We supply machines to wood and stone carving workshops, and customers keep asking for one that carves statues and columns in the round without turning them over. We need a vertical CNC rotary carving machine to sell under our own name.

1. It takes an upright blank up to 400 mm across, 900 mm tall and 100 kg, and down to 250 mm tall. The workshop turns a stub on the foot for gripping; the top needs support too. The whole height must be carved.
2. The cutter must start clear of the largest blank, reach its axis, and work up to 200 mm off-centre to either side.
3. Cutters have 6 mm shanks and run at 24,000 rpm. Straight moves reach 100 mm/s; the blank turns without end at up to 120 degrees a second.
4. Cutting force is 100 N. Under that force sideways, the cutter may give 0.05 mm at any height. Turning play at the rim of a 400 mm blank stays under 0.15 mm.
5. It runs from 230 V single phase on a 40 A circuit, drawing about 4.9 kW. One stop button halts every drive, nothing may drop more than 1 mm, and restarting takes a deliberate act.
6. It works daily in fine wood and stone dust. Routine lubrication must not need covers off.
7. One person sets up a blank. The top support stays where it is left when released, and the controls are held in the hand.
8. It stands within 1,650 x 1,300 mm and 2,250 mm high, loose control lead aside, and weighs under 650 kg for our tail lift.
9. We expect 120 a year, at a middle price: good value counts, but not at the cost of accuracy.
10. The builder is a small machine-tool shop. Press tools and moulds will not pay at this volume, and hand fitting should be limited to truing and setting.

---

**What a tall blank asks for**

The blank sets the machine's height, the cutting force its stiffness. At the top of a 900 mm blank, 100 N acts about 1.1 m above the column's sole: 110 Nm of bending. The cutter also works up to 488 mm to one side of the column's centre, which adds 49 Nm of twist. At the rim, the same force asks 100 N x 0.2 m = 20 Nm of the rotary drive.

At 100 kg, a full-size blank may weigh about 880 kg/m³. That suits wood; a stone blank must be smaller.

**Which part travels sideways**

Height and depth belong to the head: a beam climbs a fixed column, and a slide plunges the horizontal spindle toward the blank. The off-centre movement could go under the column or under the blank.

A travelling column would move some 160 kg, against about 260 kg for table, post and full blank. But its foot is 250 mm wide, so its rails would stand about that far apart, and all the head's cables would travel too. The table must be 700 mm long anyway to carry chuck and post, so its rails stand 400 mm apart. I move the table. It travels 420 mm between its buffers, 210 to each side of the spindle line.

Lift travel is 950 mm and plunge 250 mm. The cutter starts 211 mm before the chuck's axis and ends 39 mm past it.

**Column and base**

A closed box would resist twist best. The ball screw would then stand in front of it, pushing the carriage 78 mm further out and the spindle line from 242 to 320 mm off the rail seats. I sink the screw into a trough in the column's face and tie the open section with three cross ribs.

Column and base are grey iron, sand cast: 120 sets a year justify patterns, and coring gives trough, ribs and cable ways together. Walls are 7 and 8 mm, with 1.1 degrees of draft and 2.5 mm of machining stock. Both are stress relieved before milling.

**The post beside the blank**

The post rides on the table with the chuck, so the two centres stay in line. A 100 x 6 mm square tube would bend 0.058 mm sideways under 100 N at 1,067 mm. A 180 x 100 x 6 mm tube bends about 0.014 mm, and its width carries two shaft rails 140 mm apart. The largest blank clears those shafts by 10.5 mm.

The post is welded S235, stress relieved, and only then milled on its sole and rail pads. A shim and 9 mm flange holes let the fitter set the centre over the chuck.

The tailstock runs on plain bronze sleeves. Locked, it must hold 500 N of quill thrust less its own weight of 83 N, some 420 N. I estimate 470 N from one slit collar, which is too thin a margin, so each shaft has a collar with its own lever: 940 N together. Eased, their disc springs keep about 157 N of drag against the weight, so the tailstock stays put.

**Turning and holding the blank**

Blank and chuck have an inertia of about 2.4 kg m². Reaching 120 degrees a second in 0.2 s takes 25 Nm; with cutting, 45 Nm. A 4.5 Nm stepper through a 5:1 belt gives 22 Nm and holds nothing when switched off. Through a 40:1 worm it gives 55 Nm at speed and 105 Nm peak, and the worm holds the blank.

The dual-lead worm is set to 2 arcmin: 200 mm x 0.00058 = 0.12 mm at the rim. A shrink disc grips the shaft, so the key adds no play. Two 50 mm taper roller bearings carry the C45 shaft and the chuck.

**Three straight axes**

At 1 m/s², with cutting force and estimated masses:

- Lift: 392 N weight + 40 + 100 = 532 N, against 2,200 N available at 100 mm/s.
- Table: 260 + 100 = 360 N, against 1,400 N.
- Plunge: 16 + 100 = 116 N, against 1,300 N.

The reserve covers the inertia of screws and rotors, bellows, seals and dust. Lift and table share 25 mm screws of 10 mm lead, 20 mm profile rails and the same supports; the plunge has a 16 mm screw of 5 mm lead and 15 mm rails. Angular contact pairs fix each screw at the motor end, and a ball bearing floats at the other.

The lift screw runs back under 40 kg, which puts 0.62 Nm on it. A 4 Nm spring brake in the motor holds it. Steel strikers meet polyurethane buffers at each end of travel, so in an overrun no guide block is struck.

**Spindle**

A 6 mm cutter needs 100 N x 3 mm = 0.3 Nm; the 3.2 kW spindle gives 1.27 Nm at 24,000 rpm. Water cooling would add a pump, a tank and two hoses on a moving head, so I choose air cooling.

**Making 120 a year**

Beam, slide, screw supports and nut housings are 6061 milled from plate, which keeps the moving head light without tooling. The rotary shaft and its housing, the quill and the chuck plate are turned C45. Covers and cabinet are laser-cut, folded sheet. Five joints are trued, then drilled and reamed through both pieces for two dowels each; the mates stay together as pairs.

Rails, ball screws, bearings, motors, reducer, chuck, spindle and all electrical gear but the interface board are bought.

**Dust, grease and cables**

Six bellows close the guides of the three straight axes. Five nipples on the table and five on the lift plate reach the blocks and nuts of those two axes; a hand pump feeds the plunge through five metered lines.

Head cables run in a drag chain beside the column, and the spindle's goes on through a conduit. The lift motor's cables rise inside the column, and the rotary's hang in a loop under the deck. The cabinet's fan blows filtered air in, so gaps leak outward.

**Assembly order**

Base, table rails and table drive come first, then the table with its rotary drive, and the chuck. Column, lift drive, beam and spindle follow, then post and tailstock, and last the cabinet. Each ball screw's locknut is set before its bearing cap goes on. The motors of the three straight axes come off on their mounts, leaving the screws seated.

**Check against the brief**

- Blank size: 400 x 900 mm fits; the centre comes down to 154 mm above the jaws. Met. Loading is tight: the raised centre leaves 19 mm over the tallest blank, so a stub that reaches deeper than that between the jaws must enter sideways with the jaws opened, which is to be tried.
- Weight of 100 kg: designed for; to be proved by load test.
- Whole height carved: met with a long stub. The jaws' tops stand at 611 mm and the lift's home switch stops the spindle line at about 632, so a foot set down on the jaws would keep its lowest 21 mm uncarved. The workshop therefore turns the stub to hold the foot 21 + 4 = 25 mm above the jaws, at 636 mm. The tailstock's upper stop is set high enough to leave room for loading above that.
- Cutter reach: met. The table meets its buffers at 210 mm to each side and its switches at 205 mm; with buffers at 200 mm the switches would trip 5 mm short. In depth the cutter goes from 11 mm clear of the blank at the buffer, about 9 mm at the home switch, to 39 - 5 = 34 mm past the axis, where the plunge's limit switch trips. The collet nut or the spindle's nose would meet the jaws before full plunge only with the spindle line below 629 mm, which is under the blank's foot. The cutter stands out only 60 mm, so deeper cuts need room for the collet nut and nose. Standing out 30 mm, as full force asks, it still ends 34 - 30 = 4 mm past the axis; a spindle 8 mm further back would leave it 4 mm short.
- Cutter shank and speeds: met by rating and the force sums above. The blank turns without end, as the rotary axis has no stop: met.
- Sideways give: missed. The cutter alone, 6 mm carbide standing out 60 mm, bends at least 100 x 60³ / (3 x 600,000 x 64) = 0.19 mm at its tip, so accurate cuts must stay well below 100 N. For the machine behind it I estimate 0.05 mm at mid-height and 0.09 mm at the top, both to be tested. A stiffer machine needs thicker walls or a larger column. For 100 N a straight cutter stands out only 30 mm, bending 0.19 / 8 = 0.024 mm, and column, beam and slide must be reworked to give only 0.026 mm together at the top. The slide counts because its guide blocks stand only 76 mm apart, some 350 mm behind the cutter's tip. The mass, guard included, has to be worked out.
- Turning play: 0.12 mm of the 0.15 mm allowed, as set; to be checked as the worm wears. The motor's key in the worm isn't counted: 0.04 mm of play at its 7 mm radius adds 0.04 / 7 / 40 x 200 = 0.03 mm, so its fit has to be worked out before this is met.
- Supply: 4.9 kW and about 30 A, met: even at a power factor of 0.65 throughout, 4,900 / (230 x 0.65) = 33 A stays under 40 A.
- Stop: the button opens the contactor for all drives, and restart needs the green button. Met. Head drop is estimated at 0.5 mm, to be tested. Descending at 100 mm/s, though, the head covers 1 mm in 10 ms; the brake's closing time has to be worked out, and if that is longer, the contactor must open only after the drive has halted the head. The spindle takes about 6 s to run down. Guarding is missed: within the floor space a guard must enclose blank and cutter and stay locked until both stand still, and its frame, door and lock have to be worked out.
- Dust: to be tested; the tailstock's shafts stand open to it, so wipers for its sleeves have to be worked out. Nor has the model any dust extraction, which must be planned with the guard, as fine wood and stone dust harms the lungs. Lubrication of the straight axes with covers on: met. The rotary bearings have no nipple, so the life of their grease is to be tested.
- One-person setting: the tailstock's drag of 157 N and its lock of 940 N are estimates, to be tested. Pushing the tailstock up takes 83 + 157 = 240 N, to be tried by one person. The machine has no hoist, so a lifting truck for 100 kg, not yet in the model, comes with it as a separate load. It holds the blank by a belt above its middle, as arms would not fit into the 10.5 mm beside the shafts; one person setting a full blank with it is to be tried. Handheld control: met.
- Size: about 1,490 x 1,160 x 2,040 mm with the conduit loop, within 1,650 x 1,300 x 2,250 mm: met without the guard. The size with it is still to be settled.
- Mass: estimated at 550 to 590 kg, to be weighed. That is without guard and stiffer column, beam and slide, for which as little as 60 kg is left.
- Volume and tooling: tooling is met with patterns, and no press tools or moulds. That the shop can build 120 a year isn't shown; the hours for each machine have to be worked out. Hand fitting is limited to truing and setting. Large sheets also need their edges brushed, which is finishing, not fitting.
- Price: not costed; parts and hours have to be added up before release.

The model that follows lacks the guard, the dust extraction and the stiffer column, beam and slide, and each of them holds up its release. Without the guard, people could be hurt.

design.py (build123d, millimetres) builds the pieces and their assembly, and ends with product, the parts list, where each made piece names the folder of its shop programs. Part 1 of 5:

FILE: design.py
"""Vertical CNC rotary carving machine for blanks of 400 x 900 mm.

x runs along the spindle toward the post, y from the rounded cover to the back, z up.
The table travels along y and carries chuck and post; the beam climbs the column; the slide plunges along x.
"""
import math
from dataclasses import dataclass, replace
from functools import cache

from build123d import *


PX, NX = Vector(1, 0, 0), Vector(-1, 0, 0)
PY, NY = Vector(0, 1, 0), Vector(0, -1, 0)
UP, DOWN = Vector(0, 0, 1), Vector(0, 0, -1)
ADD, CUT = Mode.ADD, Mode.SUBTRACT
FLIP = Rot(180, 0, 0)
SIDES = (-1, 1)

# ---------------------------------------------------------------- shop standards
PITCH = {3: 0.5, 4: 0.7, 5: 0.8, 6: 1, 8: 1.25, 10: 1.5, 12: 1.75, 16: 2}
TAP_DRILL = {3: 2.5, 4: 3.3, 5: 4.2, 6: 5, 8: 6.8, 10: 8.5, 12: 10.2, 16: 14}
CLEARANCE = {3: 3.4, 4: 4.5, 5: 5.5, 6: 6.6, 8: 9, 10: 11, 12: 13.5}
COUNTERBORE = {4: 8, 5: 10, 6: 11, 8: 15, 12: 20}
CAP_HEAD = {3: (5.5, 2.5), 4: (7, 3), 5: (8.5, 4), 6: (10, 5), 8: (13, 6), 12: (18, 10)}  # ISO 4762: head, key
NUT_M4 = (4, 7, 3.2)  # ISO 4032: thread, flats, height
LEAD_IN, EDGE_BREAK = 0.5, 0.3
SLIP, PRESS = 0.02, 0.015  # on the radius: a spigot under its bore, a bearing tight on its seat
NIP = 0.6  # bearings stand this far out of their seat, so that the cap clamps even the narrowest pair
TAKE_UP = 2  # pitches by which a locknut's thread runs on under its bearing
CIRCLIP = {20: (19, 1.2), 12: (11.5, 1)}  # DIN 471: groove, thickness
SHEET, THICK_SHEET, PLATE, THICK_PLATE = 1.5, 2, 3, 4
GROUND_PLATE = 24.5  # 25 mm plate, ground on both faces
DRAFT = math.tan(math.radians(1.1))
STOCK, CORE_R = 2.5, 2.5  # castings: machining allowance, least radius of a cored corner
SHOULDER = 3  # each rail lies in a rebate against a shoulder this high
HOLD_DOWN = 6.6  # holes by which a casting is screwed to the machine table


def spread(half):
    return -half, half


def grid(us, vs):
    return [(u, v) for u in us for v in vs]


def row(count, pitch):
    return [(i - (count - 1) / 2) * pitch for i in range(count)]


def ring(diameter, *angles):
    return [(diameter / 2 * math.cos(math.radians(a)), diameter / 2 * math.sin(math.radians(a))) for a in angles]


def frame(origin, z, x=None):
    """A place whose z points along a direction."""
    return Plane(origin, x_dir=x or (PY if abs(Vector(z).X) > 0.9 else PX), z_dir=z).location


def point(place, *xyz):
    return (place * Pos(*xyz)).position


def heading(place, way=UP):
    return point(place, *way) - place.position


@dataclass(frozen=True, eq=False)
class Bolts:
    """Like screws. Each spot lies on the face that holds the thread, with z toward the head; grip is what they clamp."""
    body: str
    d: int
    length: int
    grip: float
    spots: tuple
    button: bool = False

    @property
    def name(self):
        return f"{'Button' if self.button else 'Cap'} screw M{self.d}x{self.length}"

    def moved(self, *places):
        return replace(self, spots=tuple(place * spot for place in places for spot in self.spots))

    def within(self, place):
        return self.moved(place.inverse())


ALL_BOLTS = []


def pattern(d, length, grip, way, points, button=False):
    return Bolts("", d, length, grip, tuple(frame(p, way) for p in points), button)


def fit(body, bolts, *places):
    """Sets a pattern of screws into the machine, at each of these places."""
    ALL_BOLTS.append(replace(bolts.moved(*places or [Pos()]), body=body))
    return ALL_BOLTS[-1]


# ---------------------------------------------------------------- guides and ball screws
@dataclass(frozen=True)
class Guide:
    """Profile rail and narrow block, to the HG series."""
    width: float
    height: float
    bolt: int
    web: float  # rail under a screw's head
    bolt_length: int
    block: tuple  # length, width, height above the rail's seat
    gap: float  # under the block
    holes: tuple  # along, across
    thread: float
    steel: float  # length of the block's body between its end caps
    port: float  # oil port in each end cap, from the block's middle

    @property
    def flank(self):
        """From the rail's middle to what stands beside the block's way."""
        return self.block[1] / 2 + BLOCK_PASS

    @property
    def stop_offset(self):
        return self.flank + STOP_W / 2

    def rail_bolts(self, count):
        return pattern(self.bolt, self.bolt_length, self.web, UP, [(x, 0, 0) for x in row(count, RAIL_PITCH)])

    def block_bolts(self, length):
        spots = grid(spread(self.holes[0] / 2), spread(self.holes[1] / 2))
        return pattern(self.bolt, length, length - self.thread + TIP_ROOM, UP, [(x, y, self.block[2]) for x, y in spots])


RAIL_PITCH, RAIL_END = 60, 20
TIP_ROOM = 1  # a carriage's screws end this far short of the floor of a block's blind thread
GUIDE_20 = Guide(20, 17.5, 5, 9, 20, (77.5, 44, 30), 4.6, (36, 32), 6, 51, 32)  # HGH20CA: M5, 6 deep
GUIDE_15 = Guide(15, 15, 4, 9.7, 20, (61.4, 34, 28), 4.3, (26, 26), 5, 40, 25.5)  # HGH15CA: M4, 5 deep
TABLE_RAIL_HOLES, LIFT_RAIL_HOLES, PLUNGE_RAIL_HOLES = 12, 20, 7
BUFFER_D, BUFFER_H, BUFFER_STUD, CAB_BUFFER_H = 16, 10, 10, 15
BLOCK_PASS = 1  # guide blocks pass stops and limit switches by this much
STOP_L, STOP_W, STOP_H, STOP_SCREWS = 50, 16, 17, (22, 42)  # a stop block lies outside the guide blocks' way; its x points away from the carriage
STRIKER_T, STRIKER_H, STRIKER_ARM, STRIKER_SCREWS = 12, 23.5, (42, 11), (14, 34)  # it hangs from the carriage between two guide blocks; its y points to the rail
BUFFER_SEAT = frame((0, 0, STOP_H / 2), NX)
SWITCH_W, SWITCH_L, SWITCH_HOLES = 18, 36, (10.5, 30)  # PSN17 proximity switch; holes across, and from its nose
DOG_GAP = 2  # a home switch reads a dog above it
LIMIT_SIZE, LIMIT_HOLES, OVERRUN = (28, 16, 10), 22, 5  # a flush switch reads the passing block's steel flank, this far before the buffer
OIL_HOLE_D, NUT_FEED_D, PORT_SEAL_D = 2.5, 3.5, 6
NIPPLE, NIPPLE_TAP = (6, 4, 7, 3), 5.5  # DIN 3405 flush grease nipple: thread, its length, flats, head


@dataclass(frozen=True)
class Drive:
    """A ball screw with its supports. z runs along it toward the motor, from the fixed support's inner face; y points to the carriage."""
    d: float
    lead: float
    journal: float
    stub: float
    bearing: tuple  # outside, width
    wall: float  # behind the fixed bearings
    height: float  # axis above the seat
    crown: float  # support above the axis
    waist: float  # half width of the support's body
    ear: tuple  # half width, height, screw's offset, screw, its length
    floating: float  # thickness of the floating support
    cap: tuple  # thickness, opening, screw's offset, screw, its length
    locknut: tuple  # outside, width
    coupling: tuple  # outside, length, where it begins
    motor_at: float
    nut: tuple  # body, length, flange, its thickness, across flats, bolt circle, screw, its length
    housing: tuple  # half width, below the axis, up to the carriage, length
    housing_holes: tuple  # across, along, screw, its length, grip
    feed: tuple  # across, along: the oil hole through the housing into the nut

    @property
    def feed_hole(self):
        return frame((self.feed[0], self.housing[2], self.feed[1]), PY)

    @property
    def fixed(self):
        return self.wall + 2 * self.bearing[1]

    def foot_bolts(self, *zs):
        _, high, offset, d, length = self.ear
        return pattern(d, length, high, PY, [(x, -self.height, z) for x, z in grid(spread(offset), zs)])

    @property
    def fixed_bolts(self):
        return self.foot_bolts(self.fixed / 4, self.fixed * 3 / 4)

    @property
    def floating_bolts(self):
        return self.foot_bolts(self.floating / 2)

    @property
    def cap_bolts(self):
        thick, _, offset, d, length = self.cap
        return pattern(d, length, thick, UP, [(x, y, self.fixed) for x, y in grid(spread(offset), spread(offset))])

    @property
    def nut_bolts(self):
        return pattern(*self.nut[6:], self.nut[3], UP, [(x, y, self.housing[3] / 2) for x, y in ring(self.nut[5], -45, 0, 45, 135, 180, 225)])

    @property
    def housing_bolts(self):
        across, along, d, length, grip = self.housing_holes
        return pattern(d, length, grip, PY, [(x, self.housing[2], z) for x, z in grid(spread(across), spread(along))])


# ball nuts to DIN 69051, supports after the BK and BF series
DRIVE_25 = Drive(25, 10, 20, 15, (42, 12), 11, 45, 29, 30, (52, 40, 43, 8, 55), 22, (8, 36, 21, 5, 16), (32, 11), (40, 50, 56), 116,
                 (40, 85, 62, 15, 48, 51, 6, 25), (40, 26, 60, 50), (28, 14, 8, 25, 12), (0, -21))
DRIVE_16 = Drive(16, 5, 12, 10, (28, 8), 8, 25, 18, 19, (35, 22, 29, 5, 30), 20, (6, 24, 13.5, 3, 12), (22, 8), (25, 30, 41), 81,
                 (28, 50, 48, 10, 40, 38, 5, 20), (27, 20, 29, 40), (21, 12, 5, 20, 12), (-5, 0))


@dataclass(frozen=True)
class Motor:
    """Closed-loop stepper. Its face lies at z = 0, the shaft points to -z."""
    square: float
    length: float
    flange: float
    pilot: float
    holes: float
    shaft: tuple
    bolt: tuple
    brake: float = 0
    encoder: float = 22

    @property
    def bolts(self):
        return pattern(*self.bolt, self.flange, UP, [(x, y, 0) for x, y in grid(spread(self.holes / 2), spread(self.holes / 2))])

    @property
    def socket(self):
        return self.square / 2 + 6, self.length + self.brake + self.encoder / 2


MOTOR_86 = Motor(86, 80, 10, 73, 69.6, (14, 32), (6, 20))  # NEMA 34
MOTOR_86_LONG = replace(MOTOR_86, length=118, brake=40)
MOTOR_60 = Motor(60, 82, 7, 36, 50, (8, 24), (4, 16))  # NEMA 24
MOTOR_KEY, PLUG_L = (5, 2), 10  # width, and height above the shaft
MOUNT_HALF, MOUNT_TOP, MOUNT_T, MOUNT_GAP = 58, 43, 20, 44
MOUNT_BOLTS = pattern(8, 90, 75, PY, [(x, -DRIVE_25.height, DRIVE_25.motor_at - MOUNT_T / 2) for x in spread(48)])

# ---------------------------------------------------------------- the axes, as the machine stands
AXIS_X, TABLE_Y = 585, 420  # the chuck's axis
SPINDLE_Y, SPINDLE_Z = 470, 1180  # the spindle's line
TABLE_RANGE, LIFT_RANGE, PLUNGE_RANGE = (-160, 260), (-555, 395), (-5, 245)
TAIL_RANGE, QUILL_TRAVEL = (-465, 275), 50

# ---------------------------------------------------------------- base
DECK, DECK_X, DECK_Y = 398, (5, 995), (5, 965)
MID_X, MID_Y = sum(DECK_X) / 2, sum(DECK_Y) / 2
BAND = 45  # milled rim under the deck, for covers and cabinet
SKIRT, LEG_X, LEG_Y, LEG_R = 120, 100, 160, 15
TOE_OUT, TOE_H, TOE_TIP, TOE_SOLE, TOE_CHEEK = 70, 100, 8, 20, 12
BASE_WALL, DECK_T, RIM, ROOT_R = 8, 12, 20, 4
WELL_X, WELL_Y = (386, 754), (30, 940)
RAIL_WALL_Z, RIB_Z, RIBS_Y = 210, 280, (330, 640)
HATCH_WAY_X, HATCH_WAY_Y = (62, 183), (140, 600)
LEVELLERS = grid((MID_X - 535, MID_X + 535), (MID_Y - 405, MID_Y + 405))
TOE_HOLES = grid((MID_X - 535, MID_X + 535), (MID_Y - 440, MID_Y + 440))
CABLE_PORT_D, CABLE_PORT_Y, CABLE_PORT_Z = 56, 573, 190  # through cabinet and base
WELL_PORTS, WELL_PORT_D = ((300, 260), (897, 355)), 40  # y, z in the left rail's wall

TABLE_RAIL_X, TABLE_RAIL_Z, TABLE_BLOCK_Y = (370, 770), DECK - SHOULDER, 85
TABLE_Z = TABLE_RAIL_Z + GUIDE_20.block[2]
TABLE_TOP = TABLE_Z + GROUND_PLATE
TABLE = Pos(AXIS_X, TABLE_Y, TABLE_Z)
TABLE_X, TABLE_HALF = (300, 1000), 130
TABLE_RAILS = [frame((x, SPINDLE_Y, TABLE_RAIL_Z), UP, PY) for x in TABLE_RAIL_X]
TABLE_BLOCKS = [frame((x, TABLE_Y + y, TABLE_RAIL_Z), UP, PY) for x, y in grid(TABLE_RAIL_X, spread(TABLE_BLOCK_Y))]
TABLE_STRIKER = frame((TABLE_RAIL_X[1] + GUIDE_20.stop_offset, TABLE_Y + 22, TABLE_Z), UP, PY)
TABLE_ENDS = [TABLE_STRIKER.position.Y + end + s * STRIKER_T / 2 for s, end in zip(SIDES, TABLE_RANGE)]
TABLE_STOPS = [frame((TABLE_STRIKER.position.X, y + s * BUFFER_H, DECK), UP, PY * s) for s, y in zip(SIDES, TABLE_ENDS)]
TABLE_SCREW_X, TABLE_SCREW_L = 452, 568
TABLE_DRIVE = frame((TABLE_SCREW_X, 690, TABLE_Z - DRIVE_25.housing[2]), PY, NX)
TABLE_FLOAT = TABLE_DRIVE * Pos(0, 0, -TABLE_SCREW_L - DRIVE_25.floating)
TABLE_NUT = TABLE_DRIVE * Pos(0, 0, TABLE_Y - 60 - TABLE_DRIVE.position.Y)
TABLE_MOTOR = TABLE_DRIVE * Pos(0, 0, DRIVE_25.motor_at)
SHELF_Z, SHELF_T, SHELF_X, SHELF_PADS = TABLE_DRIVE.position.Z - DRIVE_25.height, 18, (394, 509), ((94, 128), (684, 812))

# ---------------------------------------------------------------- column and lift
COLUMN_X, COLUMN_Y, COLUMN_Z = 136, 709, DECK + GROUND_PLATE
COLUMN = Pos(COLUMN_X, COLUMN_Y, COLUMN_Z)
COLUMN_HALF, COLUMN_DEEP, COLUMN_H = 125, 148, 1432
COLUMN_BAND = 26  # milled strip on each side, in front of the parting
COLUMN_WALL, COLUMN_LAND, COLUMN_SOLE = 7, 16, 35
TROUGH_HALF, TROUGH_DEEP = 66, 83
COLUMN_WINDOWS, COLUMN_WINDOW = (300, 720, 1140), (170, 90)  # core prints in the back
COLUMN_PORT = (0, 116, 38)  # x, y, diameter of the cables' way through the sole
COLUMN_RIBS, RIB_PORT_X = (510, 930, 1350), 94  # cross ribs keep the section square under the cutter's twist; core and cables pass two ports in each
FOOT = Pos(COLUMN_X, COLUMN_Y, DECK)
FOOT_Y = (-54, 196)
FOOT_ROWS = (-24, 174)
LIFT_RAIL_X, LIFT_BLOCK_Z, LIFT_RAIL_Y = 85, 46, COLUMN_Y + SHOULDER
LIFT_MID = SPINDLE_Z + sum(LIFT_RANGE) / 2
LIFT_RAILS = [frame((COLUMN_X + x, LIFT_RAIL_Y, LIFT_MID), NY, UP) for x in spread(LIFT_RAIL_X)]
LIFT_BLOCKS = [frame((COLUMN_X + x, LIFT_RAIL_Y, SPINDLE_Z + z), NY, UP) for x, z in grid(spread(LIFT_RAIL_X), spread(LIFT_BLOCK_Z))]
LIFT_ENDS = [SPINDLE_Z + end + s * STRIKER_T / 2 for s, end in zip(SIDES, LIFT_RANGE)]
LIFT_STOPS = [frame((COLUMN_X + LIFT_RAIL_X + GUIDE_20.stop_offset, COLUMN_Y, z + s * BUFFER_H), NY, UP * s) for s, z in zip(SIDES, LIFT_ENDS)]
LIFT = Pos(COLUMN_X, LIFT_RAIL_Y - GUIDE_20.block[2], SPINDLE_Z)
LIFT_HALF, LIFT_T = 112, 22
LIFT_STRIKER = LIFT * frame((LIFT_RAIL_X + GUIDE_20.stop_offset, 0, 0), NY, UP)
LIFT_RIB = [GUIDE_20.block[1] / 2 - LIFT_RAIL_X + x for x in (0, 8)]  # the left blocks are set against it
LIFT_SCREW_L = 1160
LIFT_DRIVE = frame((COLUMN_X, LIFT.position.Y + DRIVE_25.housing[2], 1690), UP, NX)
LIFT_FLOAT = LIFT_DRIVE * Pos(0, 0, -LIFT_SCREW_L - DRIVE_25.floating)
LIFT_NUT = LIFT_DRIVE * Pos(0, 0, SPINDLE_Z - LIFT_DRIVE.position.Z)
LIFT_MOTOR = LIFT_DRIVE * Pos(0, 0, DRIVE_25.motor_at)
PAD_Y, PAD_HALF, COLUMN_PADS = LIFT_DRIVE.position.Y + DRIVE_25.height - COLUMN_Y, 56, ((80, 114), (1262, 1384))

# ---------------------------------------------------------------- beam, slide and spindle
BEAM = Pos(0, LIFT.position.Y - LIFT_T, SPINDLE_Z)
BEAM_X, BEAM_HALF, BEAM_T = (-209, 355), 85, 41
BEAM_WEB, BEAM_TROUGH = 12, 37
PLUNGE_RAIL_Z, PLUNGE_BLOCK_X, PLUNGE_RAIL_Y = 50, 38, SHOULDER - BEAM_T
SLIDE_X, SLIDE_HALF, SLIDE_T = -10, 70, 20
SLIDE = BEAM * Pos(SLIDE_X, PLUNGE_RAIL_Y - GUIDE_15.block[2], 0)
PLUNGE_RAILS = [BEAM * frame((SLIDE_X + sum(PLUNGE_RANGE) / 2, PLUNGE_RAIL_Y, z), NY, PX) for z in spread(PLUNGE_RAIL_Z)]
PLUNGE_BLOCKS = [BEAM * frame((SLIDE_X + x, PLUNGE_RAIL_Y, z), NY, PX) for x, z in grid(spread(PLUNGE_BLOCK_X), spread(PLUNGE_RAIL_Z))]
PLUNGE_STRIKER = SLIDE * frame((0, 0, -PLUNGE_RAIL_Z - GUIDE_15.stop_offset), NY, PX)
SLIDE_RIB = [PLUNGE_RAIL_Z - GUIDE_15.block[1] / 2 - z for z in (5, 0)]  # the upper blocks are set against it
PLUNGE_ENDS = [SLIDE_X + end + s * STRIKER_T / 2 for s, end in zip(SIDES, PLUNGE_RANGE)]
PLUNGE_STOPS = [BEAM * frame((x + s * BUFFER_H, -BEAM_T, -PLUNGE_RAIL_Z - GUIDE_15.stop_offset), NY, PX * s) for s, x in zip(SIDES, PLUNGE_ENDS)]
PLUNGE_SCREW_L, MOTOR_PLATE_T, MOTOR_PLATE_Y = 448, 10, (-70, 0)
PLUNGE_DRIVE = BEAM * frame((BEAM_X[0] - MOTOR_PLATE_T + DRIVE_16.motor_at, -BEAM_WEB - DRIVE_16.height, 0), NX, DOWN)
PLUNGE_FLOAT = PLUNGE_DRIVE * Pos(0, 0, -PLUNGE_SCREW_L - DRIVE_16.floating)
PLUNGE_NUT = PLUNGE_DRIVE * Pos(0, 0, PLUNGE_DRIVE.position.X - SLIDE_X)
PLUNGE_MOTOR = PLUNGE_DRIVE * Pos(0, 0, DRIVE_16.motor_at)
MOTOR_PLATE, END_PLATE = BEAM * Pos(BEAM_X[0], 0, 0), BEAM * Pos(BEAM_X[1], 0, 0)
END_PLATE_T, END_PLATE_FRONT = 12, -83
END_PLUG, END_PLUG_D = END_PLATE * frame((END_PLATE_T, -BEAM_WEB - DRIVE_16.height, 0), PX), 18
BRIDGE_X, BRIDGE_T, BRIDGE_HALF, BRIDGE_ARCH = -137, 12, 73, 12
BRIDGE = BEAM * Pos(BRIDGE_X, 0, 0)
# Oil ways (x, z of the outlet, edge that they are drilled from, diameter) end on the four blocks' sealed ports and on the nut housing's hole
OIL_WAY_Y, OIL_PORT_X = -14.5, PLUNGE_BLOCK_X - GUIDE_15.port  # tubes of 4 and 6 are pushed into them
OIL_WAYS = [(x, s * PLUNGE_RAIL_Z, s, 3.8) for s, x in grid(SIDES, spread(OIL_PORT_X))] + [(0, -DRIVE_16.feed[0], 1, 5.8)]
CLAMP = SLIDE * Pos(0, -SLIDE_T, 0)
CLAMP_X, CLAMP_WEB, CLAMP_DEEP, CLAMP_HALF, CLAMP_GAP = (-55, 210), 18, 50, 72, 58
SPINDLE_HALF, SPINDLE_L, NOSE_L, CUTTER_OUT = 52, 226, 103, 60
SPINDLE = frame((216, SPINDLE_Y, SPINDLE_Z), PX, PY)  # origin on the body's front face; x points to its foot
SPINDLE_FOOT = CLAMP * Pos(0, -CLAMP_WEB, 0)
SPINDLE_FOOT_X, SPINDLE_FOOT_T = (0, 214), SPINDLE_FOOT.position.Y - SPINDLE_Y - SPINDLE_HALF  # it runs 4 past the clamp, and stays clear of the chuck's jaws
SPINDLE_LEDGE = 7  # the spindle lies on it, parallel to the plunge

# ---------------------------------------------------------------- rotary axis
HOUSING_D, HOUSING_H, HOUSING_PILOT, HOUSING_SPIGOT, HOUSING_PCD = 150, 56, (106, 12), (110, 4), 126  # it ends at the lower bearing, so that a hook spanner reaches the locknut
ADAPTER, ADAPTER_H, ADAPTER_FLOOR = TABLE * Pos(0, 0, -HOUSING_H), 36, 12
TAPER_BEARING, TAPER_Z, TAPER_SHOULDER = (50, 80, 20), (-60, -17), 72  # 32010
SEAL = (60, 85, 8)
SEAL_Z = HOUSING_PILOT[1] - SEAL[2]
SHAFT_FLANGE, SHAFT_FLANGE_Z, SHAFT_PILOT, SHAFT_PCD = 100, (14, 28), (40, 8), 76
SHAFT_THREAD_Z, SHAFT_END_D, SHAFT_END_Z = -74, 25, -216
KEY_W, KEY_H, KEY_L, KEY_DEEP, KEY_Z = 8, 7, 70, 4, -144  # DIN 6885
ROTARY_LOCKNUT, SHAFT_PITCH = (70, 11), 1.5
SHAFT_THREAD_END = TAPER_Z[0] + TAKE_UP * SHAFT_PITCH
WORM_OFFSET, REDUCER_HALF, REDUCER_H, REDUCER_NECK = 63, 72, 103, 95  # size 63
REDUCER_SPIGOT, REDUCER_PCD, REDUCER_THREAD = (80, 3), 95, 14  # the case's own face, as on an NMRV063
SHRINK_DISC, SHRINK_GAP = (30, 60, 18), 2  # it clamps the wheel's hollow shaft onto the rotary shaft, so that the key's play is idle
REDUCER = ADAPTER * Pos(0, 0, -ADAPTER_H)
WORM_Z = -REDUCER_H / 2
ROTARY_MOTOR = REDUCER * frame((WORM_OFFSET, -REDUCER_NECK, WORM_Z), NY, NX)
CHUCK_D, CHUCK_H, CHUCK_BORE, CHUCK_RECESS, CHUCK_PCD = 280, 82, 80, (206, 4), 226
CHUCK_PLATE_D, CHUCK_PLATE_T = 276, 18
CHUCK_PLATE = TABLE * Pos(0, 0, SHAFT_FLANGE_Z[1])
CHUCK = CHUCK_PLATE * Pos(0, 0, CHUCK_PLATE_T)
JAW_W, JAW_STEPS = 30, ((25, 58), (60, 40), (98, 22), (138, 0))
HOME_R, HOME_MARK = 120, (14, 4)  # the switch reads a hole under the chuck plate

# ---------------------------------------------------------------- post and tailstock
POST_X, POST_DEEP, POST_HALF, POST_WALL, POST_R, POST_H = 825, 100, 90, 6, 9, 1283
POST_FOOT_X, POST_FOOT_HALF, POST_FOOT_T, POST_VENT = (-45, 175), 108, 19.5, 30
POST_FOOT = Pos(POST_X, TABLE_Y, TABLE_TOP)
POST = POST_FOOT * Pos(0, 0, POST_FOOT_T)
GUSSET_OUT, GUSSET_H, GUSSET_T, GUSSET_Y, GUSSET_LAND = 68, 290, 8, 68, 6
PAD_W, PAD_T, POST_RAIL_Y, POST_RAIL_Z, POST_RAIL_L = 40, 8, 70, 1146, 1180
ROUND_RAIL, ROUND_RAIL_PITCH = (16, 25, 5, 30), 208  # SBR16: shaft, its height, flange, holes across; the flange is drilled to order
ROUND_BLOCK, ROUND_HOLES, ROUND_TOP, ROUND_BLOCK_Z = (45, 45, 33), (30, 32), 45, 52
POST_PADS = [frame((POST_X, TABLE_Y + y, POST_RAIL_Z), NX, UP) for y in spread(POST_RAIL_Y)]
POST_RAILS = [pad * Pos(0, 0, PAD_T) for pad in POST_PADS]
TAIL_Z, TAIL_PLATE_T, TAIL_PLATE_HALF = 1375, 20, (93, 76)
TAIL_BLOCKS = [rail * Pos(TAIL_Z - POST_RAIL_Z + z, 0, 0) for rail in POST_RAILS for z in spread(ROUND_BLOCK_Z)]
TAIL_PLATE = Pos(POST_X - PAD_T - ROUND_TOP, TABLE_Y, TAIL_Z)
TAIL = Pos(AXIS_X, TABLE_Y, TAIL_Z)
TAIL_R, TAIL_HALF, TAIL_NECK, TAIL_NECK_X, TAIL_WAIST, TAIL_FLANGE = 40, 60, 48, 62, 25, (15, 58)  # flange: thickness, half width
# The centre is set over the chuck against a test bar: sideways by 1.5 each way in the flange's holes, toward the post by the shim's thickness
SET_OVER_D, SHIM_T, TAIL_WASHER = 9, 1, (6.4, 17, 3)
TAIL_REACH = TAIL_PLATE.position.X - TAIL_PLATE_T - SHIM_T - AXIS_X
QUILL_D, QUILL_L, QUILL_PLAY, QUILL_THREAD, QUILL_THREAD_L = 40, 113, 0.06, 16, 67  # the bore's hard coat takes 0.025 of the play; the thread is left-hand, so that the handwheel feeds clockwise
MORSE_2, MORSE_TAPER, MORSE_L = 17.78, 1 / 20.02, 43  # No. 2 Morse taper, stub length
QUILL = TAIL * Pos(0, 0, -TAIL_HALF - 2)
DOG_Z, DOG_SLOT, DOG_DEEP, DOG_POINT = 17, 5.7, 4.2, (5.5, 4.3)  # above the quill's nose; ISO 4028
EJECTOR, EJECT_TRAVEL = (12, 9), 3  # drawn in, the screw's pin touches the centre's shank; wound on, it presses it out
COLLAR, QUILL_JOURNAL, WHEEL_SEAT, QUILL_SCREW_L, WHEEL_FLAT, WHEEL_FLAT_L = (26, 5), 14, (12, 22), 67, 5, 19
QUILL_CAP_D, QUILL_CAP_T, QUILL_CAP_PCD = 72, 10, 56
QUILL_CAP = TAIL * Pos(0, 0, TAIL_HALF)
HANDWHEEL = QUILL_CAP * Pos(0, 0, QUILL_CAP_T + 0.2)
QUILL_LEVER_L = 25
QUILL_LEVER = TAIL * frame((0, (QUILL_D - QUILL_PLAY) / 2 + QUILL_LEVER_L, -35), PY, PX)
TAIL_CLAMP_L, TAIL_CLAMP_Z, TAIL_CLAMP_Y, TAIL_CLAMP_ARM = 20, (15, 80), (-18, 22), (54, 49, 65)  # above the rail's seat; its arm lies under the plate
TAIL_CLAMPS = [rail * Pos(TAIL_Z - POST_RAIL_Z - TAIL_PLATE_HALF[1] - TAIL_CLAMP_L / 2, 0, 0) * Rot(0, 0, turn) for rail, turn in zip(POST_RAILS, (0, 180))]  # one on each shaft, arms inward
TAIL_CLAMP_BORE, TAIL_CLAMP_SLOT, TAIL_CLAMP_SLIT, TAIL_CLAMP_HINGE, PINCH_Z = 16.02, 11, 6, 4, 39
# Six disc springs lie flat under each lever. Eased, they still pinch with 313 N: 157 N of drag from both collars against the tailstock's 83 N
DRAG_SPRING, LOCK_LEVER_L, LEVER_LEANS = (8.2, 16, 2.4), 40, (35, 145)  # locked, both levers point up
PINCHES = [clamp * frame((0, TAIL_CLAMP_Y[0], PINCH_Z), NY) for clamp in TAIL_CLAMPS]
LOCK_LEVERS = [pinch * Pos(0, 0, DRAG_SPRING[2]) * Rot(0, 0, lean) for pinch, lean in zip(PINCHES, LEVER_LEANS)]
STOP_POST_D, STOP_POST_L = 16, 50

# ---------------------------------------------------------------- covers
COVER_BULGE, COVER_HALF, COVER_Z, COVER_R, COVER_X = 56, 86, 369, 140, (0, 1000)
FRONT_COVER = Pos(0, DECK_Y[0] - THICK_PLATE - SHEET, COVER_Z)
COVER_TAB, COVER_TAB_Z, COVER_SCREW = 36, (3, 75), 25  # screwed from behind
COVER_POSTS, COVER_POST_L = [frame((x, DECK_Y[0] - THICK_PLATE, COVER_Z), NY) for x in (COVER_X[0] + 65, COVER_X[1] - 65)], 50
COVER_FLAT = COVER_POST_L - COVER_BULGE + (COVER_R + SHEET) * (math.hypot(COVER_BULGE, COVER_HALF) / COVER_HALF - 1)  # its crown lies on the posts
FRONT_PLATE, REAR_PLATE = Pos(0, DECK_Y[0], DECK), Pos(0, DECK_Y[1], DECK)
END_PLATES_Z = (-BAND + 2, 56)
SIDE_COVER, SIDE_COVER_X, SIDE_COVER_DROP = Pos(1000, MID_Y, DECK), -172, 114
DECK_COVER, DECK_COVER_X = Pos(0, 0, DECK), (DECK_X[0], 292)
HATCH, HATCH_X, HATCH_Y = Pos(0, 0, DECK + SHEET), (30, 215), (95, 652)
STRIP_FRONT, STRIP_LIP, STRIP_Z = -40.8, 114, (1, 1428)
HOOD = Pos(COLUMN_X, COLUMN_Y, 2040)
HOOD_HALF, HOOD_Y, HOOD_SIDE, HOOD_FRONT, HOOD_CORNER = COLUMN_HALF + 2 * SHEET, (-41, 151), 310, 210, (30, 20)
HOOD_POSTS = [frame((COLUMN_X + x, COLUMN_Y - THICK_SHEET, 1842), NY) for x in spread(104)]
HOOD_POST_L = -HOOD_Y[0] - THICK_SHEET
BEAM_COVER_FRONT, BEAM_COVER_LIP = -75, 10
BOX_LEFT, BOX_Y, BOX_HALF, BOX_LIP = -328, (-74, 143.5), BEAM_HALF + THICK_SHEET, 20
BELLOWS_X = (300, 825)
FRAME_T = 2  # end frames of the bellows
CHAIN_R, CHAIN_H, CHAIN_Y, CHAIN_TOP, CHAIN_LINKS = 92, 42, (738, 804), 1543, (21, 5)
CHAIN_PITCH = 2 * CHAIN_R * math.sin(math.radians(15))
CHAIN_BRACKET = Pos(COLUMN_X - COLUMN_HALF - SHEET, COLUMN_Y, 490)
CHAIN_BRACKET_SIZE = (96, 112)
CHAIN_X = CHAIN_BRACKET.position.X - THICK_PLATE - CHAIN_H / 2
CHAIN = Pos(CHAIN_X - CHAIN_R, sum(CHAIN_Y) / 2, CHAIN_TOP)
CHAIN_END = Pos(CHAIN_X - 2 * CHAIN_R, sum(CHAIN_Y) / 2, SPINDLE_Z + BOX_HALF)
CHAIN_WAY = (30, 52)
LAMP = BEAM * Pos(310, -28, BEAM_HALF + SHEET)
OILER, CONDUIT_GLAND = BEAM * Pos(-255, -20, BOX_HALF), BEAM * Pos(-275, 65, BOX_HALF)
BOX_PORT, BOX_PORT_D = BEAM * Pos(-165, 25, BOX_HALF), 16
MANIFOLD = CLAMP * Pos(20, -9, CLAMP_HALF)
DOG_LEGS, DOG_W, DOG_HOLES = (36, 70), 14, ((12, 24), (48, 62))
TABLE_SWITCH = frame((268, 603, DECK + SHEET), UP, NY)  # origin under the nose; x points to the lead
LIFT_SWITCH = CHAIN_BRACKET * frame((-THICK_PLATE, 13, 67), NX, DOWN)
PLUNGE_SWITCH = BEAM * frame((-83, -66, BEAM_HALF + SHEET), UP, PY)
TABLE_LIMIT = frame((TABLE_RAIL_X[0] - GUIDE_20.flank, TABLE_Y + TABLE_RANGE[0] - TABLE_BLOCK_Y - GUIDE_20.steel / 2 + OVERRUN, DECK), UP, NY)  # origin under the sensing face; y points to the block
LIFT_LIMIT = frame((COLUMN_X - LIFT_RAIL_X - GUIDE_20.flank, COLUMN_Y, SPINDLE_Z + LIFT_RANGE[1] + LIFT_BLOCK_Z + GUIDE_20.steel / 2 - OVERRUN), NY, DOWN)
PLUNGE_LIMIT = BEAM * frame((SLIDE_X + PLUNGE_RANGE[1] + PLUNGE_BLOCK_X + GUIDE_15.steel / 2 - OVERRUN, -BEAM_T, PLUNGE_RAIL_Z + GUIDE_15.flank), NY, NX)
TABLE_DOG = frame((TABLE_X[0], TABLE_Y - 88, DECK + SHEET + SWITCH_W + DOG_GAP), NY, UP)  # x along the short leg, y along the long
LIFT_DOG = frame((LIFT_SWITCH.position.X - SWITCH_W - DOG_GAP, BEAM.position.Y, SPINDLE_Z - 77), DOWN, NX)
PLUNGE_DOG = CLAMP * frame((7 - SLIDE_HALF, -THICK_SHEET, 108.5), NX, PY)

# ---------------------------------------------------------------- cabinet
CABINET = Pos(-16.5, 12, 118)
CAB_DEEP, CAB_L, CAB_H = 235, 1066, 302
CAB_SILL, CAB_HEAD, CAB_JAMB, CAB_RETURN = 22, 32, 33, 20
SPACER_D, SPACER_L = 25, DECK_X[0] - CABINET.position.X
CAB_BOLTS_Y, CAB_BOLTS_Z, CAB_BUMPERS = range(78, 1000, 280), 257, ((200, 16), (780, 16))
DOOR_GAP, DOOR_LIFT, DOOR_SPLIT, DOOR_PIVOT, DOOR_OPEN = 3, 4, 561.5, 10, 100
DOOR_H = CAB_H - CAB_HEAD - CAB_SILL - DOOR_LIFT - 1
FRONT_DOOR_W = DOOR_SPLIT - CAB_JAMB - 1.5 * DOOR_GAP
REAR_DOOR_W = CAB_L - DOOR_SPLIT - CAB_JAMB - 1.5 * DOOR_GAP
PIVOTS = [(DOOR_PIVOT - CAB_DEEP, y) for y in (CAB_JAMB + DOOR_GAP + DOOR_PIVOT, CAB_L - CAB_JAMB - DOOR_GAP - DOOR_PIVOT)]
FRONT_DOOR, REAR_DOOR = (CABINET * Pos(x, y, CAB_SILL + DOOR_LIFT) for x, y in PIVOTS)
LOCK = CABINET * frame((-CAB_DEEP, 495, 112), NX, NY)
LOCK_HOLES, LOCK_SLOT, LOCK_PLAY = (-20, 84), (22.5, 66), 0.6
MULLION_W = 30
MULLION = CABINET * Pos(CAB_RETURN - CAB_DEEP, DOOR_SPLIT, SHEET)
CLINCH_HOLE, GEAR_STANDOFF_D, BOARD_STANDOFF_D, STUD_D, STUD_L = 5.4, 7.1, 4.2, 4, 12
PANEL_HOLE = 22.5  # IEC 60947 push buttons
STOP_BUTTON, RUN_LAMP, START_BUTTON = (CABINET * Pos(-172, y, CAB_H) for y in (436, 480, 524))
INLET, INLET_D = CABINET * frame((-185, CAB_L, 60), PY), 32
ISOLATOR, ISOLATOR_SIZE, ISOLATOR_HOLES, ISOLATOR_PLATE = CABINET * frame((-170, CAB_L, 270), PY), (44, 60), 36, (48, 4)
RESISTOR, RESISTOR_SIZE = CABINET * frame((-28, CAB_L - SHEET, 150), NY), (40, 165, 20)
FAN = CABINET * Pos(-140, 200, SHEET)  # it blows filtered air in through the floor, so that every gap leaks outward
AIR_OUTLET = CABINET * frame((-115, CAB_L - SHEET, 175), NY)
FAN_SIZE, FAN_HOLES, FAN_SLOT, FAN_PITCH = 120, 105, 7, 9.5
VENT_W = 5
PENDANT, PENDANT_GLAND = CABINET * Pos(-172, 200, CAB_H), CABINET * frame((-170, 110, 0), DOWN)
CABLE_PORT = frame((CABINET.position.X, CABLE_PORT_Y, CABLE_PORT_Z), PX)
CHAIN_PORT = (759, 215, 70, 60)  # y, z, width, height in the back
STANDOFF_L, GEAR_Z = 10, (28, 244)  # gear plates
GEAR = CABINET * frame((-STANDOFF_L - THICK_SHEET, 0, 0), NX, NY)  # x runs to the front, y up, z out of the plate
GEAR_PLATES = ((43, 528), (580, 1026))
GEAR_POSTS = [[(-y, z) for y, z in grid((a + 8, b - 8), (GEAR_Z[0] + 7, GEAR_Z[1] - 7))] for a, b in GEAR_PLATES]


def on_gear(y, z):
    return GEAR * Pos(-y, z, 0)


DIN_RAIL, DIN_L = on_gear(165, 180), 220
BREAKER, CONTACTOR, CONTROL_SUPPLY, TERMINALS = (on_gear(y, 180) * Pos(0, 0, 7.5) for y in (90, 136, 184, 234))
FILTER, MOTOR_SUPPLY, INVERTER = on_gear(130, 66), on_gear(385, 64), on_gear(960, 138)
STEP_DRIVES = [on_gear(y, 106) for y in range(622, 830, 68)]  # 20 of air between them, 50 to the inverter
BOARD_SIZE, BOARD_HOLE = (180, 110, 1.6), 3.2
BOARD_HOLES = grid(spread(85), spread(50)) + grid(spread(34.5), spread(34))
BOARD_AT = (400, 172)
BOARD = on_gear(*BOARD_AT) * Pos(0, 0, STANDOFF_L - THICK_SHEET)
BOARD_ROW = 44  # the keyed sockets stand in two rows
BOARD_SOCKETS = {**{name: (x, BOARD_ROW) for name, x in zip(("inverter", "lift", "plunge", "rotary", "table", "fan", "buttons"), range(-70, 60, 21))},
                 **{name: (x, -BOARD_ROW) for name, x in zip(("table home", "table limit", "rotary home", "lift limit", "lift home", "plunge home", "plunge limit", "lamp", "brake"), range(-72, 60, 15))},
                 "supply": (68, -BOARD_ROW), "pendant": (76, 8)}
BOARD_POSTS = [(x - BOARD_AT[0], y + BOARD_AT[1]) for x, y in BOARD_HOLES]
DRIVE_SIZE, INVERTER_SIZE, SUPPLY_SIZE, FILTER_SIZE = (48, 150, 97), (120, 180, 150), (240, 50, 115), (120, 55, 42)
EAR_T = 2  # mounting ears of the bought electrical units
EARTH_STUD, FLOOR_STUD, DOOR_STUD = on_gear(240, 110), CABINET * Pos(-195, 600, SHEET), (1, 40)
DOOR_STUDS = [door * Pos(DOOR_STUD[0], s * DOOR_STUD[1], SHEET) for door, s in ((FRONT_DOOR, 1), (REAR_DOOR, -1))]
EARTH_WASHER_T = 0.5

# ---------------------------------------------------------------- bellows: place of the near end, length, folds
BELLOWS_LAP = 8  # the pleats run this far behind the lips of the edge strips and beam covers
TABLE_BELLOWS = (262.5, 20, 39, 262.5)  # half width, fold depth, skirt, half width of the frame's lip
LIFT_BELLOWS, PLUNGE_BELLOWS = (STRIP_LIP + BELLOWS_LAP, 19, 0, LIFT_HALF), (BEAM_HALF - BEAM_COVER_LIP + BELLOWS_LAP, 13, 0, 72)
CREST_Z, CREST_Y, BEAM_CREST_Y = 440, 671, -73
FRAME_LIP, FRAME_SCREW = 10, 5.5
FRONT_BELLOWS = frame((sum(BELLOWS_X) / 2, DECK_Y[0], CREST_Z), PY, NX), TABLE_Y - TABLE_HALF - DECK_Y[0], 17
REAR_BELLOWS = frame((sum(BELLOWS_X) / 2, TABLE_Y + TABLE_HALF, CREST_Z), PY, NX), DECK_Y[1] - TABLE_Y - TABLE_HALF, 17
LOWER_BELLOWS = frame((COLUMN_X, CREST_Y, COLUMN_Z), UP, NX), SPINDLE_Z - BEAM_HALF - COLUMN_Z, 28
UPPER_BELLOWS = frame((COLUMN_X, CREST_Y, SPINDLE_Z + BEAM_HALF), UP, NX), 1830 - SPINDLE_Z - BEAM_HALF, 32
LEFT_BELLOWS = BEAM * frame((BRIDGE_X + BRIDGE_T, BEAM_CREST_Y, 0), PX, UP), SLIDE_X - SLIDE_HALF - BRIDGE_X - BRIDGE_T, 15
RIGHT_BELLOWS = BEAM * frame((SLIDE_X + SLIDE_HALF, BEAM_CREST_Y, 0), PX, UP), BEAM_X[1] - SLIDE_X - SLIDE_HALF, 14
TABLE_FRAME_X, LIFT_FRAME_X, PLUNGE_FRAME_X = row(3, 230), spread(64), spread(25)


def frame_bolts(bellows, end, xs, length=10):
    """Screws through the lip of a bellows' end frame: end 0 is the near one, 1 the far."""
    return pattern(4, length, FRAME_T, DOWN if end else UP, [(x, FRAME_SCREW, end * bellows[1]) for x in xs], True).moved(bellows[0])


# ---------------------------------------------------------------- screws and dowels
SWITCH_FOOT, LEAD_OUT = 9, 15
SWITCH_BOLTS = pattern(3, 16, SWITCH_FOOT, UP, [(SWITCH_HOLES[1], y, 0) for y in spread(SWITCH_HOLES[0] / 2)])
RAISED_SWITCH_BOLTS = replace(SWITCH_BOLTS, grip=SWITCH_FOOT + SHEET).moved(Pos(0, 0, -SHEET))
LIMIT_BOLTS = pattern(3, 16, LIMIT_SIZE[2], UP, [(x, -LIMIT_SIZE[1] / 2, 0) for x in spread(LIMIT_HOLES / 2)])
DOG_FOOT_BOLTS = pattern(4, 10, THICK_SHEET, PY, [(x, 0, 0) for x in DOG_HOLES[0]], True)
DOG_BLADE_BOLTS = pattern(4, 10, THICK_SHEET, NX, [(THICK_SHEET, y, 0) for y in DOG_HOLES[1]], True)

TABLE_RAIL_BOLTS = fit("frame", GUIDE_20.rail_bolts(TABLE_RAIL_HOLES), *TABLE_RAILS)
TABLE_BLOCK_BOLTS = fit("table", GUIDE_20.block_bolts(20), *TABLE_BLOCKS)
LIFT_RAIL_BOLTS = fit("frame", GUIDE_20.rail_bolts(LIFT_RAIL_HOLES), *LIFT_RAILS)
LIFT_BLOCK_BOLTS = fit("beam", GUIDE_20.block_bolts(20), *LIFT_BLOCKS)
PLUNGE_RAIL_BOLTS = fit("beam", GUIDE_15.rail_bolts(PLUNGE_RAIL_HOLES), *PLUNGE_RAILS)
PLUNGE_BLOCK_BOLTS = fit("slide", GUIDE_15.block_bolts(16), *PLUNGE_BLOCKS)
STOP_HOLES = pattern(6, 20, 10, UP, [(x, 0, 0) for x in STOP_SCREWS])
TABLE_STOP_BOLTS, LIFT_STOP_BOLTS, PLUNGE_STOP_BOLTS = fit("frame", STOP_HOLES, *TABLE_STOPS), fit("frame", STOP_HOLES, *LIFT_STOPS), fit("beam", STOP_HOLES, *PLUNGE_STOPS)
STRIKER_HOLES = pattern(6, 25, 14, UP, [(0, y, 0) for y in STRIKER_SCREWS])
TABLE_STRIKER_BOLTS, LIFT_STRIKER_BOLTS, PLUNGE_STRIKER_BOLTS = fit("table", STRIKER_HOLES, TABLE_STRIKER), fit("beam", STRIKER_HOLES, LIFT_STRIKER), fit("slide", STRIKER_HOLES, PLUNGE_STRIKER)


def drive_bolts(size, fixed_body, moving_body, drive, far, nut, motor):
    """The screws of one ball screw drive, by what they hold."""
    return {"fixed": fit(fixed_body, size.fixed_bolts, drive), "floating": fit(fixed_body, size.floating_bolts, far), "cap": fit(fixed_body, size.cap_bolts, drive),
            "nut": fit(moving_body, size.nut_bolts, nut), "housing": fit(moving_body, size.housing_bolts, nut), "motor": fit(fixed_body, motor.bolts, drive * Pos(0, 0, size.motor_at))}


TABLE_BOLTS = drive_bolts(DRIVE_25, "frame", "table", TABLE_DRIVE, TABLE_FLOAT, TABLE_NUT, MOTOR_86) | {"mount": fit("frame", MOUNT_BOLTS, TABLE_DRIVE)}
LIFT_BOLTS = drive_bolts(DRIVE_25, "frame", "beam", LIFT_DRIVE, LIFT_FLOAT, LIFT_NUT, MOTOR_86_LONG) | {"mount": fit("frame", MOUNT_BOLTS, LIFT_DRIVE)}
PLUNGE_BOLTS = drive_bolts(DRIVE_16, "beam", "slide", PLUNGE_DRIVE, PLUNGE_FLOAT, PLUNGE_NUT, MOTOR_60)
BEAM_END_SPOTS = grid((-10, -28), spread(56))
PLUNGE_BOLTS["mount"] = fit("beam", pattern(5, 20, MOTOR_PLATE_T, NX, [(0, y, z) for y, z in BEAM_END_SPOTS]), MOTOR_PLATE)
END_PLATE_BOLTS = fit("beam", pattern(5, 16, 6, PX, [(0, y, z) for y, z in BEAM_END_SPOTS]), END_PLATE)
BRIDGE_BOLTS = fit("beam", pattern(4, 40, 32, NY, [(BRIDGE_T / 2, -BEAM_T, z) for z in spread(65)]), BRIDGE)

COLUMN_BOLTS = fit("frame", pattern(12, 30, 11.5, DOWN, [(x, y, 0) for x, y in grid(spread(98), (26, 74, 122))]), COLUMN)
FOOT_BOLTS = fit("frame", pattern(12, 30, 11.5, UP, [(x, y, 0) for x, y in grid((-106, -36, 36, 106), FOOT_ROWS)]), FOOT)
BEAM_BOLTS = fit("beam", pattern(8, 45, 30, NY, [(COLUMN_X + x, 0, z) for x, z in grid(spread(45), spread(72))]), BEAM)
CLAMP_BOLTS = fit("slide", pattern(8, 25, 9, NY, [(x, 0, z) for x, z in grid((-40, 50), spread(18))]), CLAMP)
SPINDLE_FOOT_BOLTS = fit("slide", pattern(8, 20, 5, UP, [(x, -SPINDLE_FOOT_T / 2, CLAMP_GAP) for x in (20, 90, 160)]), SPINDLE_FOOT)
SPINDLE_HOLES = pattern(8, 35, 23, PX, [(SPINDLE_HALF, y, z) for y, z in grid(spread(35), (-25, -165))])
SPINDLE_BOLTS = fit("slide", SPINDLE_HOLES, SPINDLE)

HOUSING_BOLTS = fit("table", pattern(8, 30, 15, UP, [(x, y, 0) for x, y in ring(HOUSING_PCD, 0, 90, 180, 270)]), TABLE)
ADAPTER_BOLTS = fit("table", pattern(8, 60, 46, UP, [(x, y, 0) for x, y in ring(HOUSING_PCD, 45, 135, 225, 315)]), ADAPTER)
REDUCER_BOLTS = fit("table", pattern(8, 25, ADAPTER_FLOOR, UP, [(x, y, 0) for x, y in ring(REDUCER_PCD, 0, 90, 180, 270)]), REDUCER)

ROTARY_MOTOR_BOLTS = fit("table", MOTOR_86.bolts, ROTARY_MOTOR)
CHUCK_PLATE_BOLTS = fit("chuck", pattern(8, 25, 13, UP, [(x, y, 0) for x, y in ring(SHAFT_PCD, *range(0, 360, 60))]), CHUCK_PLATE)
CHUCK_BOLTS = fit("chuck", pattern(12, 80, 64, UP, [(x, y, 0) for x, y in ring(CHUCK_PCD, 25, 115, 205, 295)]), CHUCK)

POST_BOLTS = fit("table", pattern(12, 40, POST_FOOT_T, UP, [(x, y, 0) for x, y in grid((-27, 132), (-90, 0, 90))]), POST_FOOT)
ROUND_RAIL_HOLES = pattern(5, 12, ROUND_RAIL[2], UP, [(x, y, 0) for x, y in grid(row(6, ROUND_RAIL_PITCH), spread(ROUND_RAIL[3] / 2))], True)
POST_RAIL_BOLTS = fit("table", ROUND_RAIL_HOLES, *POST_RAILS)
ROUND_BLOCK_HOLES = pattern(5, 25, 14, UP, [(x, y, ROUND_TOP) for x, y in grid(spread(ROUND_HOLES[0] / 2), spread(ROUND_HOLES[1] / 2))])
TAIL_BLOCK_BOLTS = fit("tailstock", ROUND_BLOCK_HOLES, *TAIL_BLOCKS)
TAIL_CLAMP_BOLTS = fit("tailstock", pattern(6, 30, TAIL_CLAMP_L, DOWN, [(-TAIL_PLATE_T / 2, y, -TAIL_PLATE_HALF[1]) for y in (-40, -24, 24, 40)]), TAIL_PLATE)
TAIL_BOLTS = fit("tailstock", pattern(6, 30, SHIM_T + TAIL_FLANGE[0] + TAIL_WASHER[2], NX, [(-TAIL_PLATE_T, y, z) for y, z in grid(spread(44), spread(38))]), TAIL_PLATE)
QUILL_CAP_BOLTS = fit("tailstock", pattern(5, 16, 4.5, UP, [(x, y, 0) for x, y in ring(QUILL_CAP_PCD, 45, 135, 225, 315)]), QUILL_CAP)
TAIL_STOPS = fit("table", pattern(8, 10, 0, NX, [(POST_X, TABLE_Y, TAIL_Z + end + s * (STOP_POST_D + CAP_HEAD[8][0]) / 2) for s, end in zip(SIDES, TAIL_RANGE)]))
STOP_POST = pattern(8, 14, 0, PX, [(0, 0, 0)]).moved(TAIL_PLATE)
DOG_SCREW = pattern(8, 20, 0, NY, [(0, -TAIL_R, DOG_Z - TAIL_HALF - 2)]).moved(TAIL)

FRONT_PLATE_BOLTS = fit("frame", pattern(5, 12, THICK_PLATE, NY, [(MID_X + x, 0, -12) for x in row(5, 220)], True), FRONT_PLATE)
COVER_BOLTS = fit("frame", pattern(4, 8, THICK_PLATE, PY, [(x, -THICK_PLATE, z) for x, z in grid((COVER_X[0] + COVER_SCREW, COVER_X[1] - COVER_SCREW), (14, 38))], True), FRONT_PLATE)
COVER_FACE_BOLTS = fit("frame", pattern(4, 8, SHEET, UP, [(0, 0, COVER_POST_L)], True), *COVER_POSTS)
COVER_POST_STUDS = pattern(4, 10, THICK_PLATE, UP, [(0, 0, -THICK_PLATE)]).moved(*COVER_POSTS)
REAR_PLATE_BOLTS = fit("frame", pattern(5, 12, THICK_PLATE, PY, [(x, 0, -22) for x in (330, 562.5, 795)], True), REAR_PLATE)
SIDE_COVER_BOLTS = fit("frame", pattern(5, 12, SHEET, UP, [(-40, y, 0) for y in row(3, 440)], True), SIDE_COVER)
DECK_COVER_BOLTS = fit("frame", pattern(5, 12, SHEET, UP, [(x, y, 0) for x, y in grid((40, 276), (50, 935))], True), DECK_COVER)
HATCH_BOLTS = fit("frame", pattern(5, 12, SHEET + THICK_SHEET, UP, [(x, y, 0) for x, y in grid((44, 201), (115, 622))], True), DECK_COVER)


def column_side(side, zs, length, grip, d=4):
    return pattern(d, length, grip, PX * side, [(COLUMN_X + side * COLUMN_HALF, COLUMN_Y + COLUMN_BAND / 2, z) for z in zs], True)


STRIP_BOLTS = [fit("frame", column_side(s, [450] + [790 + 208 * i for i in range(5)], 10, SHEET)) for s in SIDES]
HOOD_SIDE_BOLTS = [fit("frame", column_side(s, (1740, 1822), 10, 2 * SHEET)) for s in SIDES]
HOOD_FRONT_BOLTS = fit("frame", pattern(4, 8, SHEET, UP, [(0, 0, HOOD_POST_L)], True), *HOOD_POSTS)
HOOD_POST_STUDS = pattern(4, 10, THICK_SHEET, UP, [(0, 0, -THICK_SHEET)]).moved(*HOOD_POSTS)
CHAIN_BRACKET_BOLTS = fit("frame", column_side(-1, (565, 590), 12, SHEET + THICK_PLATE, 5))
CHAIN_FOOT_Z = CHAIN_TOP - CHAIN_LINKS[0] * CHAIN_PITCH - 36
CHAIN_FOOT_BOLTS = fit("frame", pattern(4, 8, 3, NX, [(CHAIN_X + CHAIN_H / 2, sum(CHAIN_Y) / 2 + y, CHAIN_FOOT_Z) for y in spread(16)], True))
CHAIN_END_BOLTS = fit("beam", pattern(4, 8, 3, UP, [(x, y, 0) for x, y in grid(spread(30), spread(22))], True), CHAIN_END)
BEAM_COVER_BOLTS = [fit("beam", pattern(4, 10, SHEET, UP * s, [(x, -16, s * BEAM_HALF) for x in (-118, 20, 250)], True), BEAM) for s in SIDES]
BOX_BOLTS = [fit("beam", pattern(4, 10, THICK_SHEET, UP * s, [(x, -16, s * BEAM_HALF) for x in (-192, -156)], True), BEAM) for s in SIDES]
BOX_COVER_BOLTS = fit("beam", pattern(4, 6, SHEET, NX, [(BOX_LEFT, y, z) for y, z in grid((-50, 120), spread(BOX_HALF - 12))], True), BEAM)
LAMP_BOLTS = fit("beam", pattern(4, 16, 4 + SHEET, UP, [(x, 0, -SHEET) for x in spread(31)], True), LAMP)
OILER_BOLTS = fit("beam", pattern(4, 8, 3, UP, [(0, y, 0) for y in spread(30)], True), OILER)
MANIFOLD_BOLTS = fit("slide", pattern(4, 25, 16, UP, [(x, 0, 0) for x in spread(38)]), MANIFOLD)
TABLE_SWITCH_BOLTS = fit("frame", RAISED_SWITCH_BOLTS, TABLE_SWITCH)
PLUNGE_SWITCH_BOLTS = fit("beam", RAISED_SWITCH_BOLTS, PLUNGE_SWITCH)
LIFT_SWITCH_BOLTS = fit("frame", replace(SWITCH_BOLTS, length=12), LIFT_SWITCH)
TABLE_LIMIT_BOLTS = fit("frame", LIMIT_BOLTS, TABLE_LIMIT)
LIFT_LIMIT_BOLTS = fit("frame", LIMIT_BOLTS, LIFT_LIMIT)
PLUNGE_LIMIT_BOLTS = fit("beam", LIMIT_BOLTS, PLUNGE_LIMIT)
TABLE_DOG_BOLTS = fit("table", DOG_FOOT_BOLTS, TABLE_DOG)
LIFT_DOG_BOLTS = fit("beam", DOG_FOOT_BOLTS, LIFT_DOG)
PLUNGE_DOG_BOLTS = fit("slide", DOG_BLADE_BOLTS, PLUNGE_DOG)

TABLE_FRAME_BOLTS = [fit("table", frame_bolts(b, end, TABLE_FRAME_X)) for b, end in ((FRONT_BELLOWS, 1), (REAR_BELLOWS, 0))]
PLATE_FRAME_BOLTS = [fit("frame", frame_bolts(b, end, TABLE_FRAME_X, 6)) for b, end in ((FRONT_BELLOWS, 0), (REAR_BELLOWS, 1))]
LIFT_FRAME_BOLTS = [fit("beam", frame_bolts(b, end, LIFT_FRAME_X)) for b, end in ((LOWER_BELLOWS, 1), (UPPER_BELLOWS, 0))]
FOOT_FRAME_BOLTS = fit("frame", frame_bolts(LOWER_BELLOWS, 0, LIFT_FRAME_X))
SLIDE_FRAME_BOLTS = [fit("slide", frame_bolts(b, end, PLUNGE_FRAME_X)) for b, end in ((LEFT_BELLOWS, 1), (RIGHT_BELLOWS, 0))]
BRIDGE_FRAME_BOLTS = fit("beam", frame_bolts(LEFT_BELLOWS, 0, spread(55)))
END_FRAME_BOLTS = fit("beam", frame_bolts(RIGHT_BELLOWS, 1, PLUNGE_FRAME_X))

CABINET_BOLTS = fit("frame", pattern(8, 35, SPACER_L + SHEET, NX, [(SPACER_L, y, CAB_BOLTS_Z) for y in CAB_BOLTS_Y]), CABINET)
CABINET_SPACERS = [spot * Pos(0, 0, SPACER_L) * FLIP for spot in CABINET_BOLTS.spots]
BUMPERS = [CABINET * frame((0, y, z), PX) for y, z in CAB_BUMPERS]
TOP_PINS = fit("frame", pattern(4, 8, 0, DOWN, [(x, y, CAB_H - CAB_HEAD) for x, y in PIVOTS]), CABINET)
BOTTOM_PINS = fit("frame", pattern(4, 12, 0, DOWN, [(x, y, CAB_SILL - SHEET - 2) for x, y in PIVOTS]), CABINET)
LOCK_BOLTS = fit("front door", pattern(4, 8, 3, UP, [(0, y, 0) for y in LOCK_HOLES], True), LOCK)
EARTH_BOLT = fit("frame", pattern(4, 10, EARTH_WASHER_T, DOWN, [(215, 500, DECK - DECK_T)]))
FAN_BOLTS = fit("frame", pattern(4, 10, SHEET, DOWN, [(x, y, 0) for x, y in grid(spread(FAN_HOLES / 2), spread(FAN_HOLES / 2))], True), FAN)
ISOLATOR_BOLTS = fit("frame", pattern(4, 16, SHEET + ISOLATOR_PLATE[1], UP, [(x, y, -SHEET) for x, y in grid(*[spread(ISOLATOR_HOLES / 2)] * 2)], True), ISOLATOR)
RESISTOR_BOLTS = fit("frame", pattern(4, 10, SHEET + EAR_T, DOWN, [(0, y, EAR_T) for y in spread(RESISTOR_SIZE[1] / 2 - 6)], True), RESISTOR)
GEAR_BOLTS = [fit("frame", pattern(4, 8, THICK_SHEET, UP, [(x, y, -THICK_SHEET) for x, y in posts], True), GEAR) for posts in GEAR_POSTS]
GEAR_STANDOFFS = [spot * Pos(0, 0, -STANDOFF_L) for bolts in GEAR_BOLTS for spot in bolts.spots]
BOARD_STANDOFFS = [GEAR * Pos(x, y, -THICK_SHEET) for x, y in BOARD_POSTS]
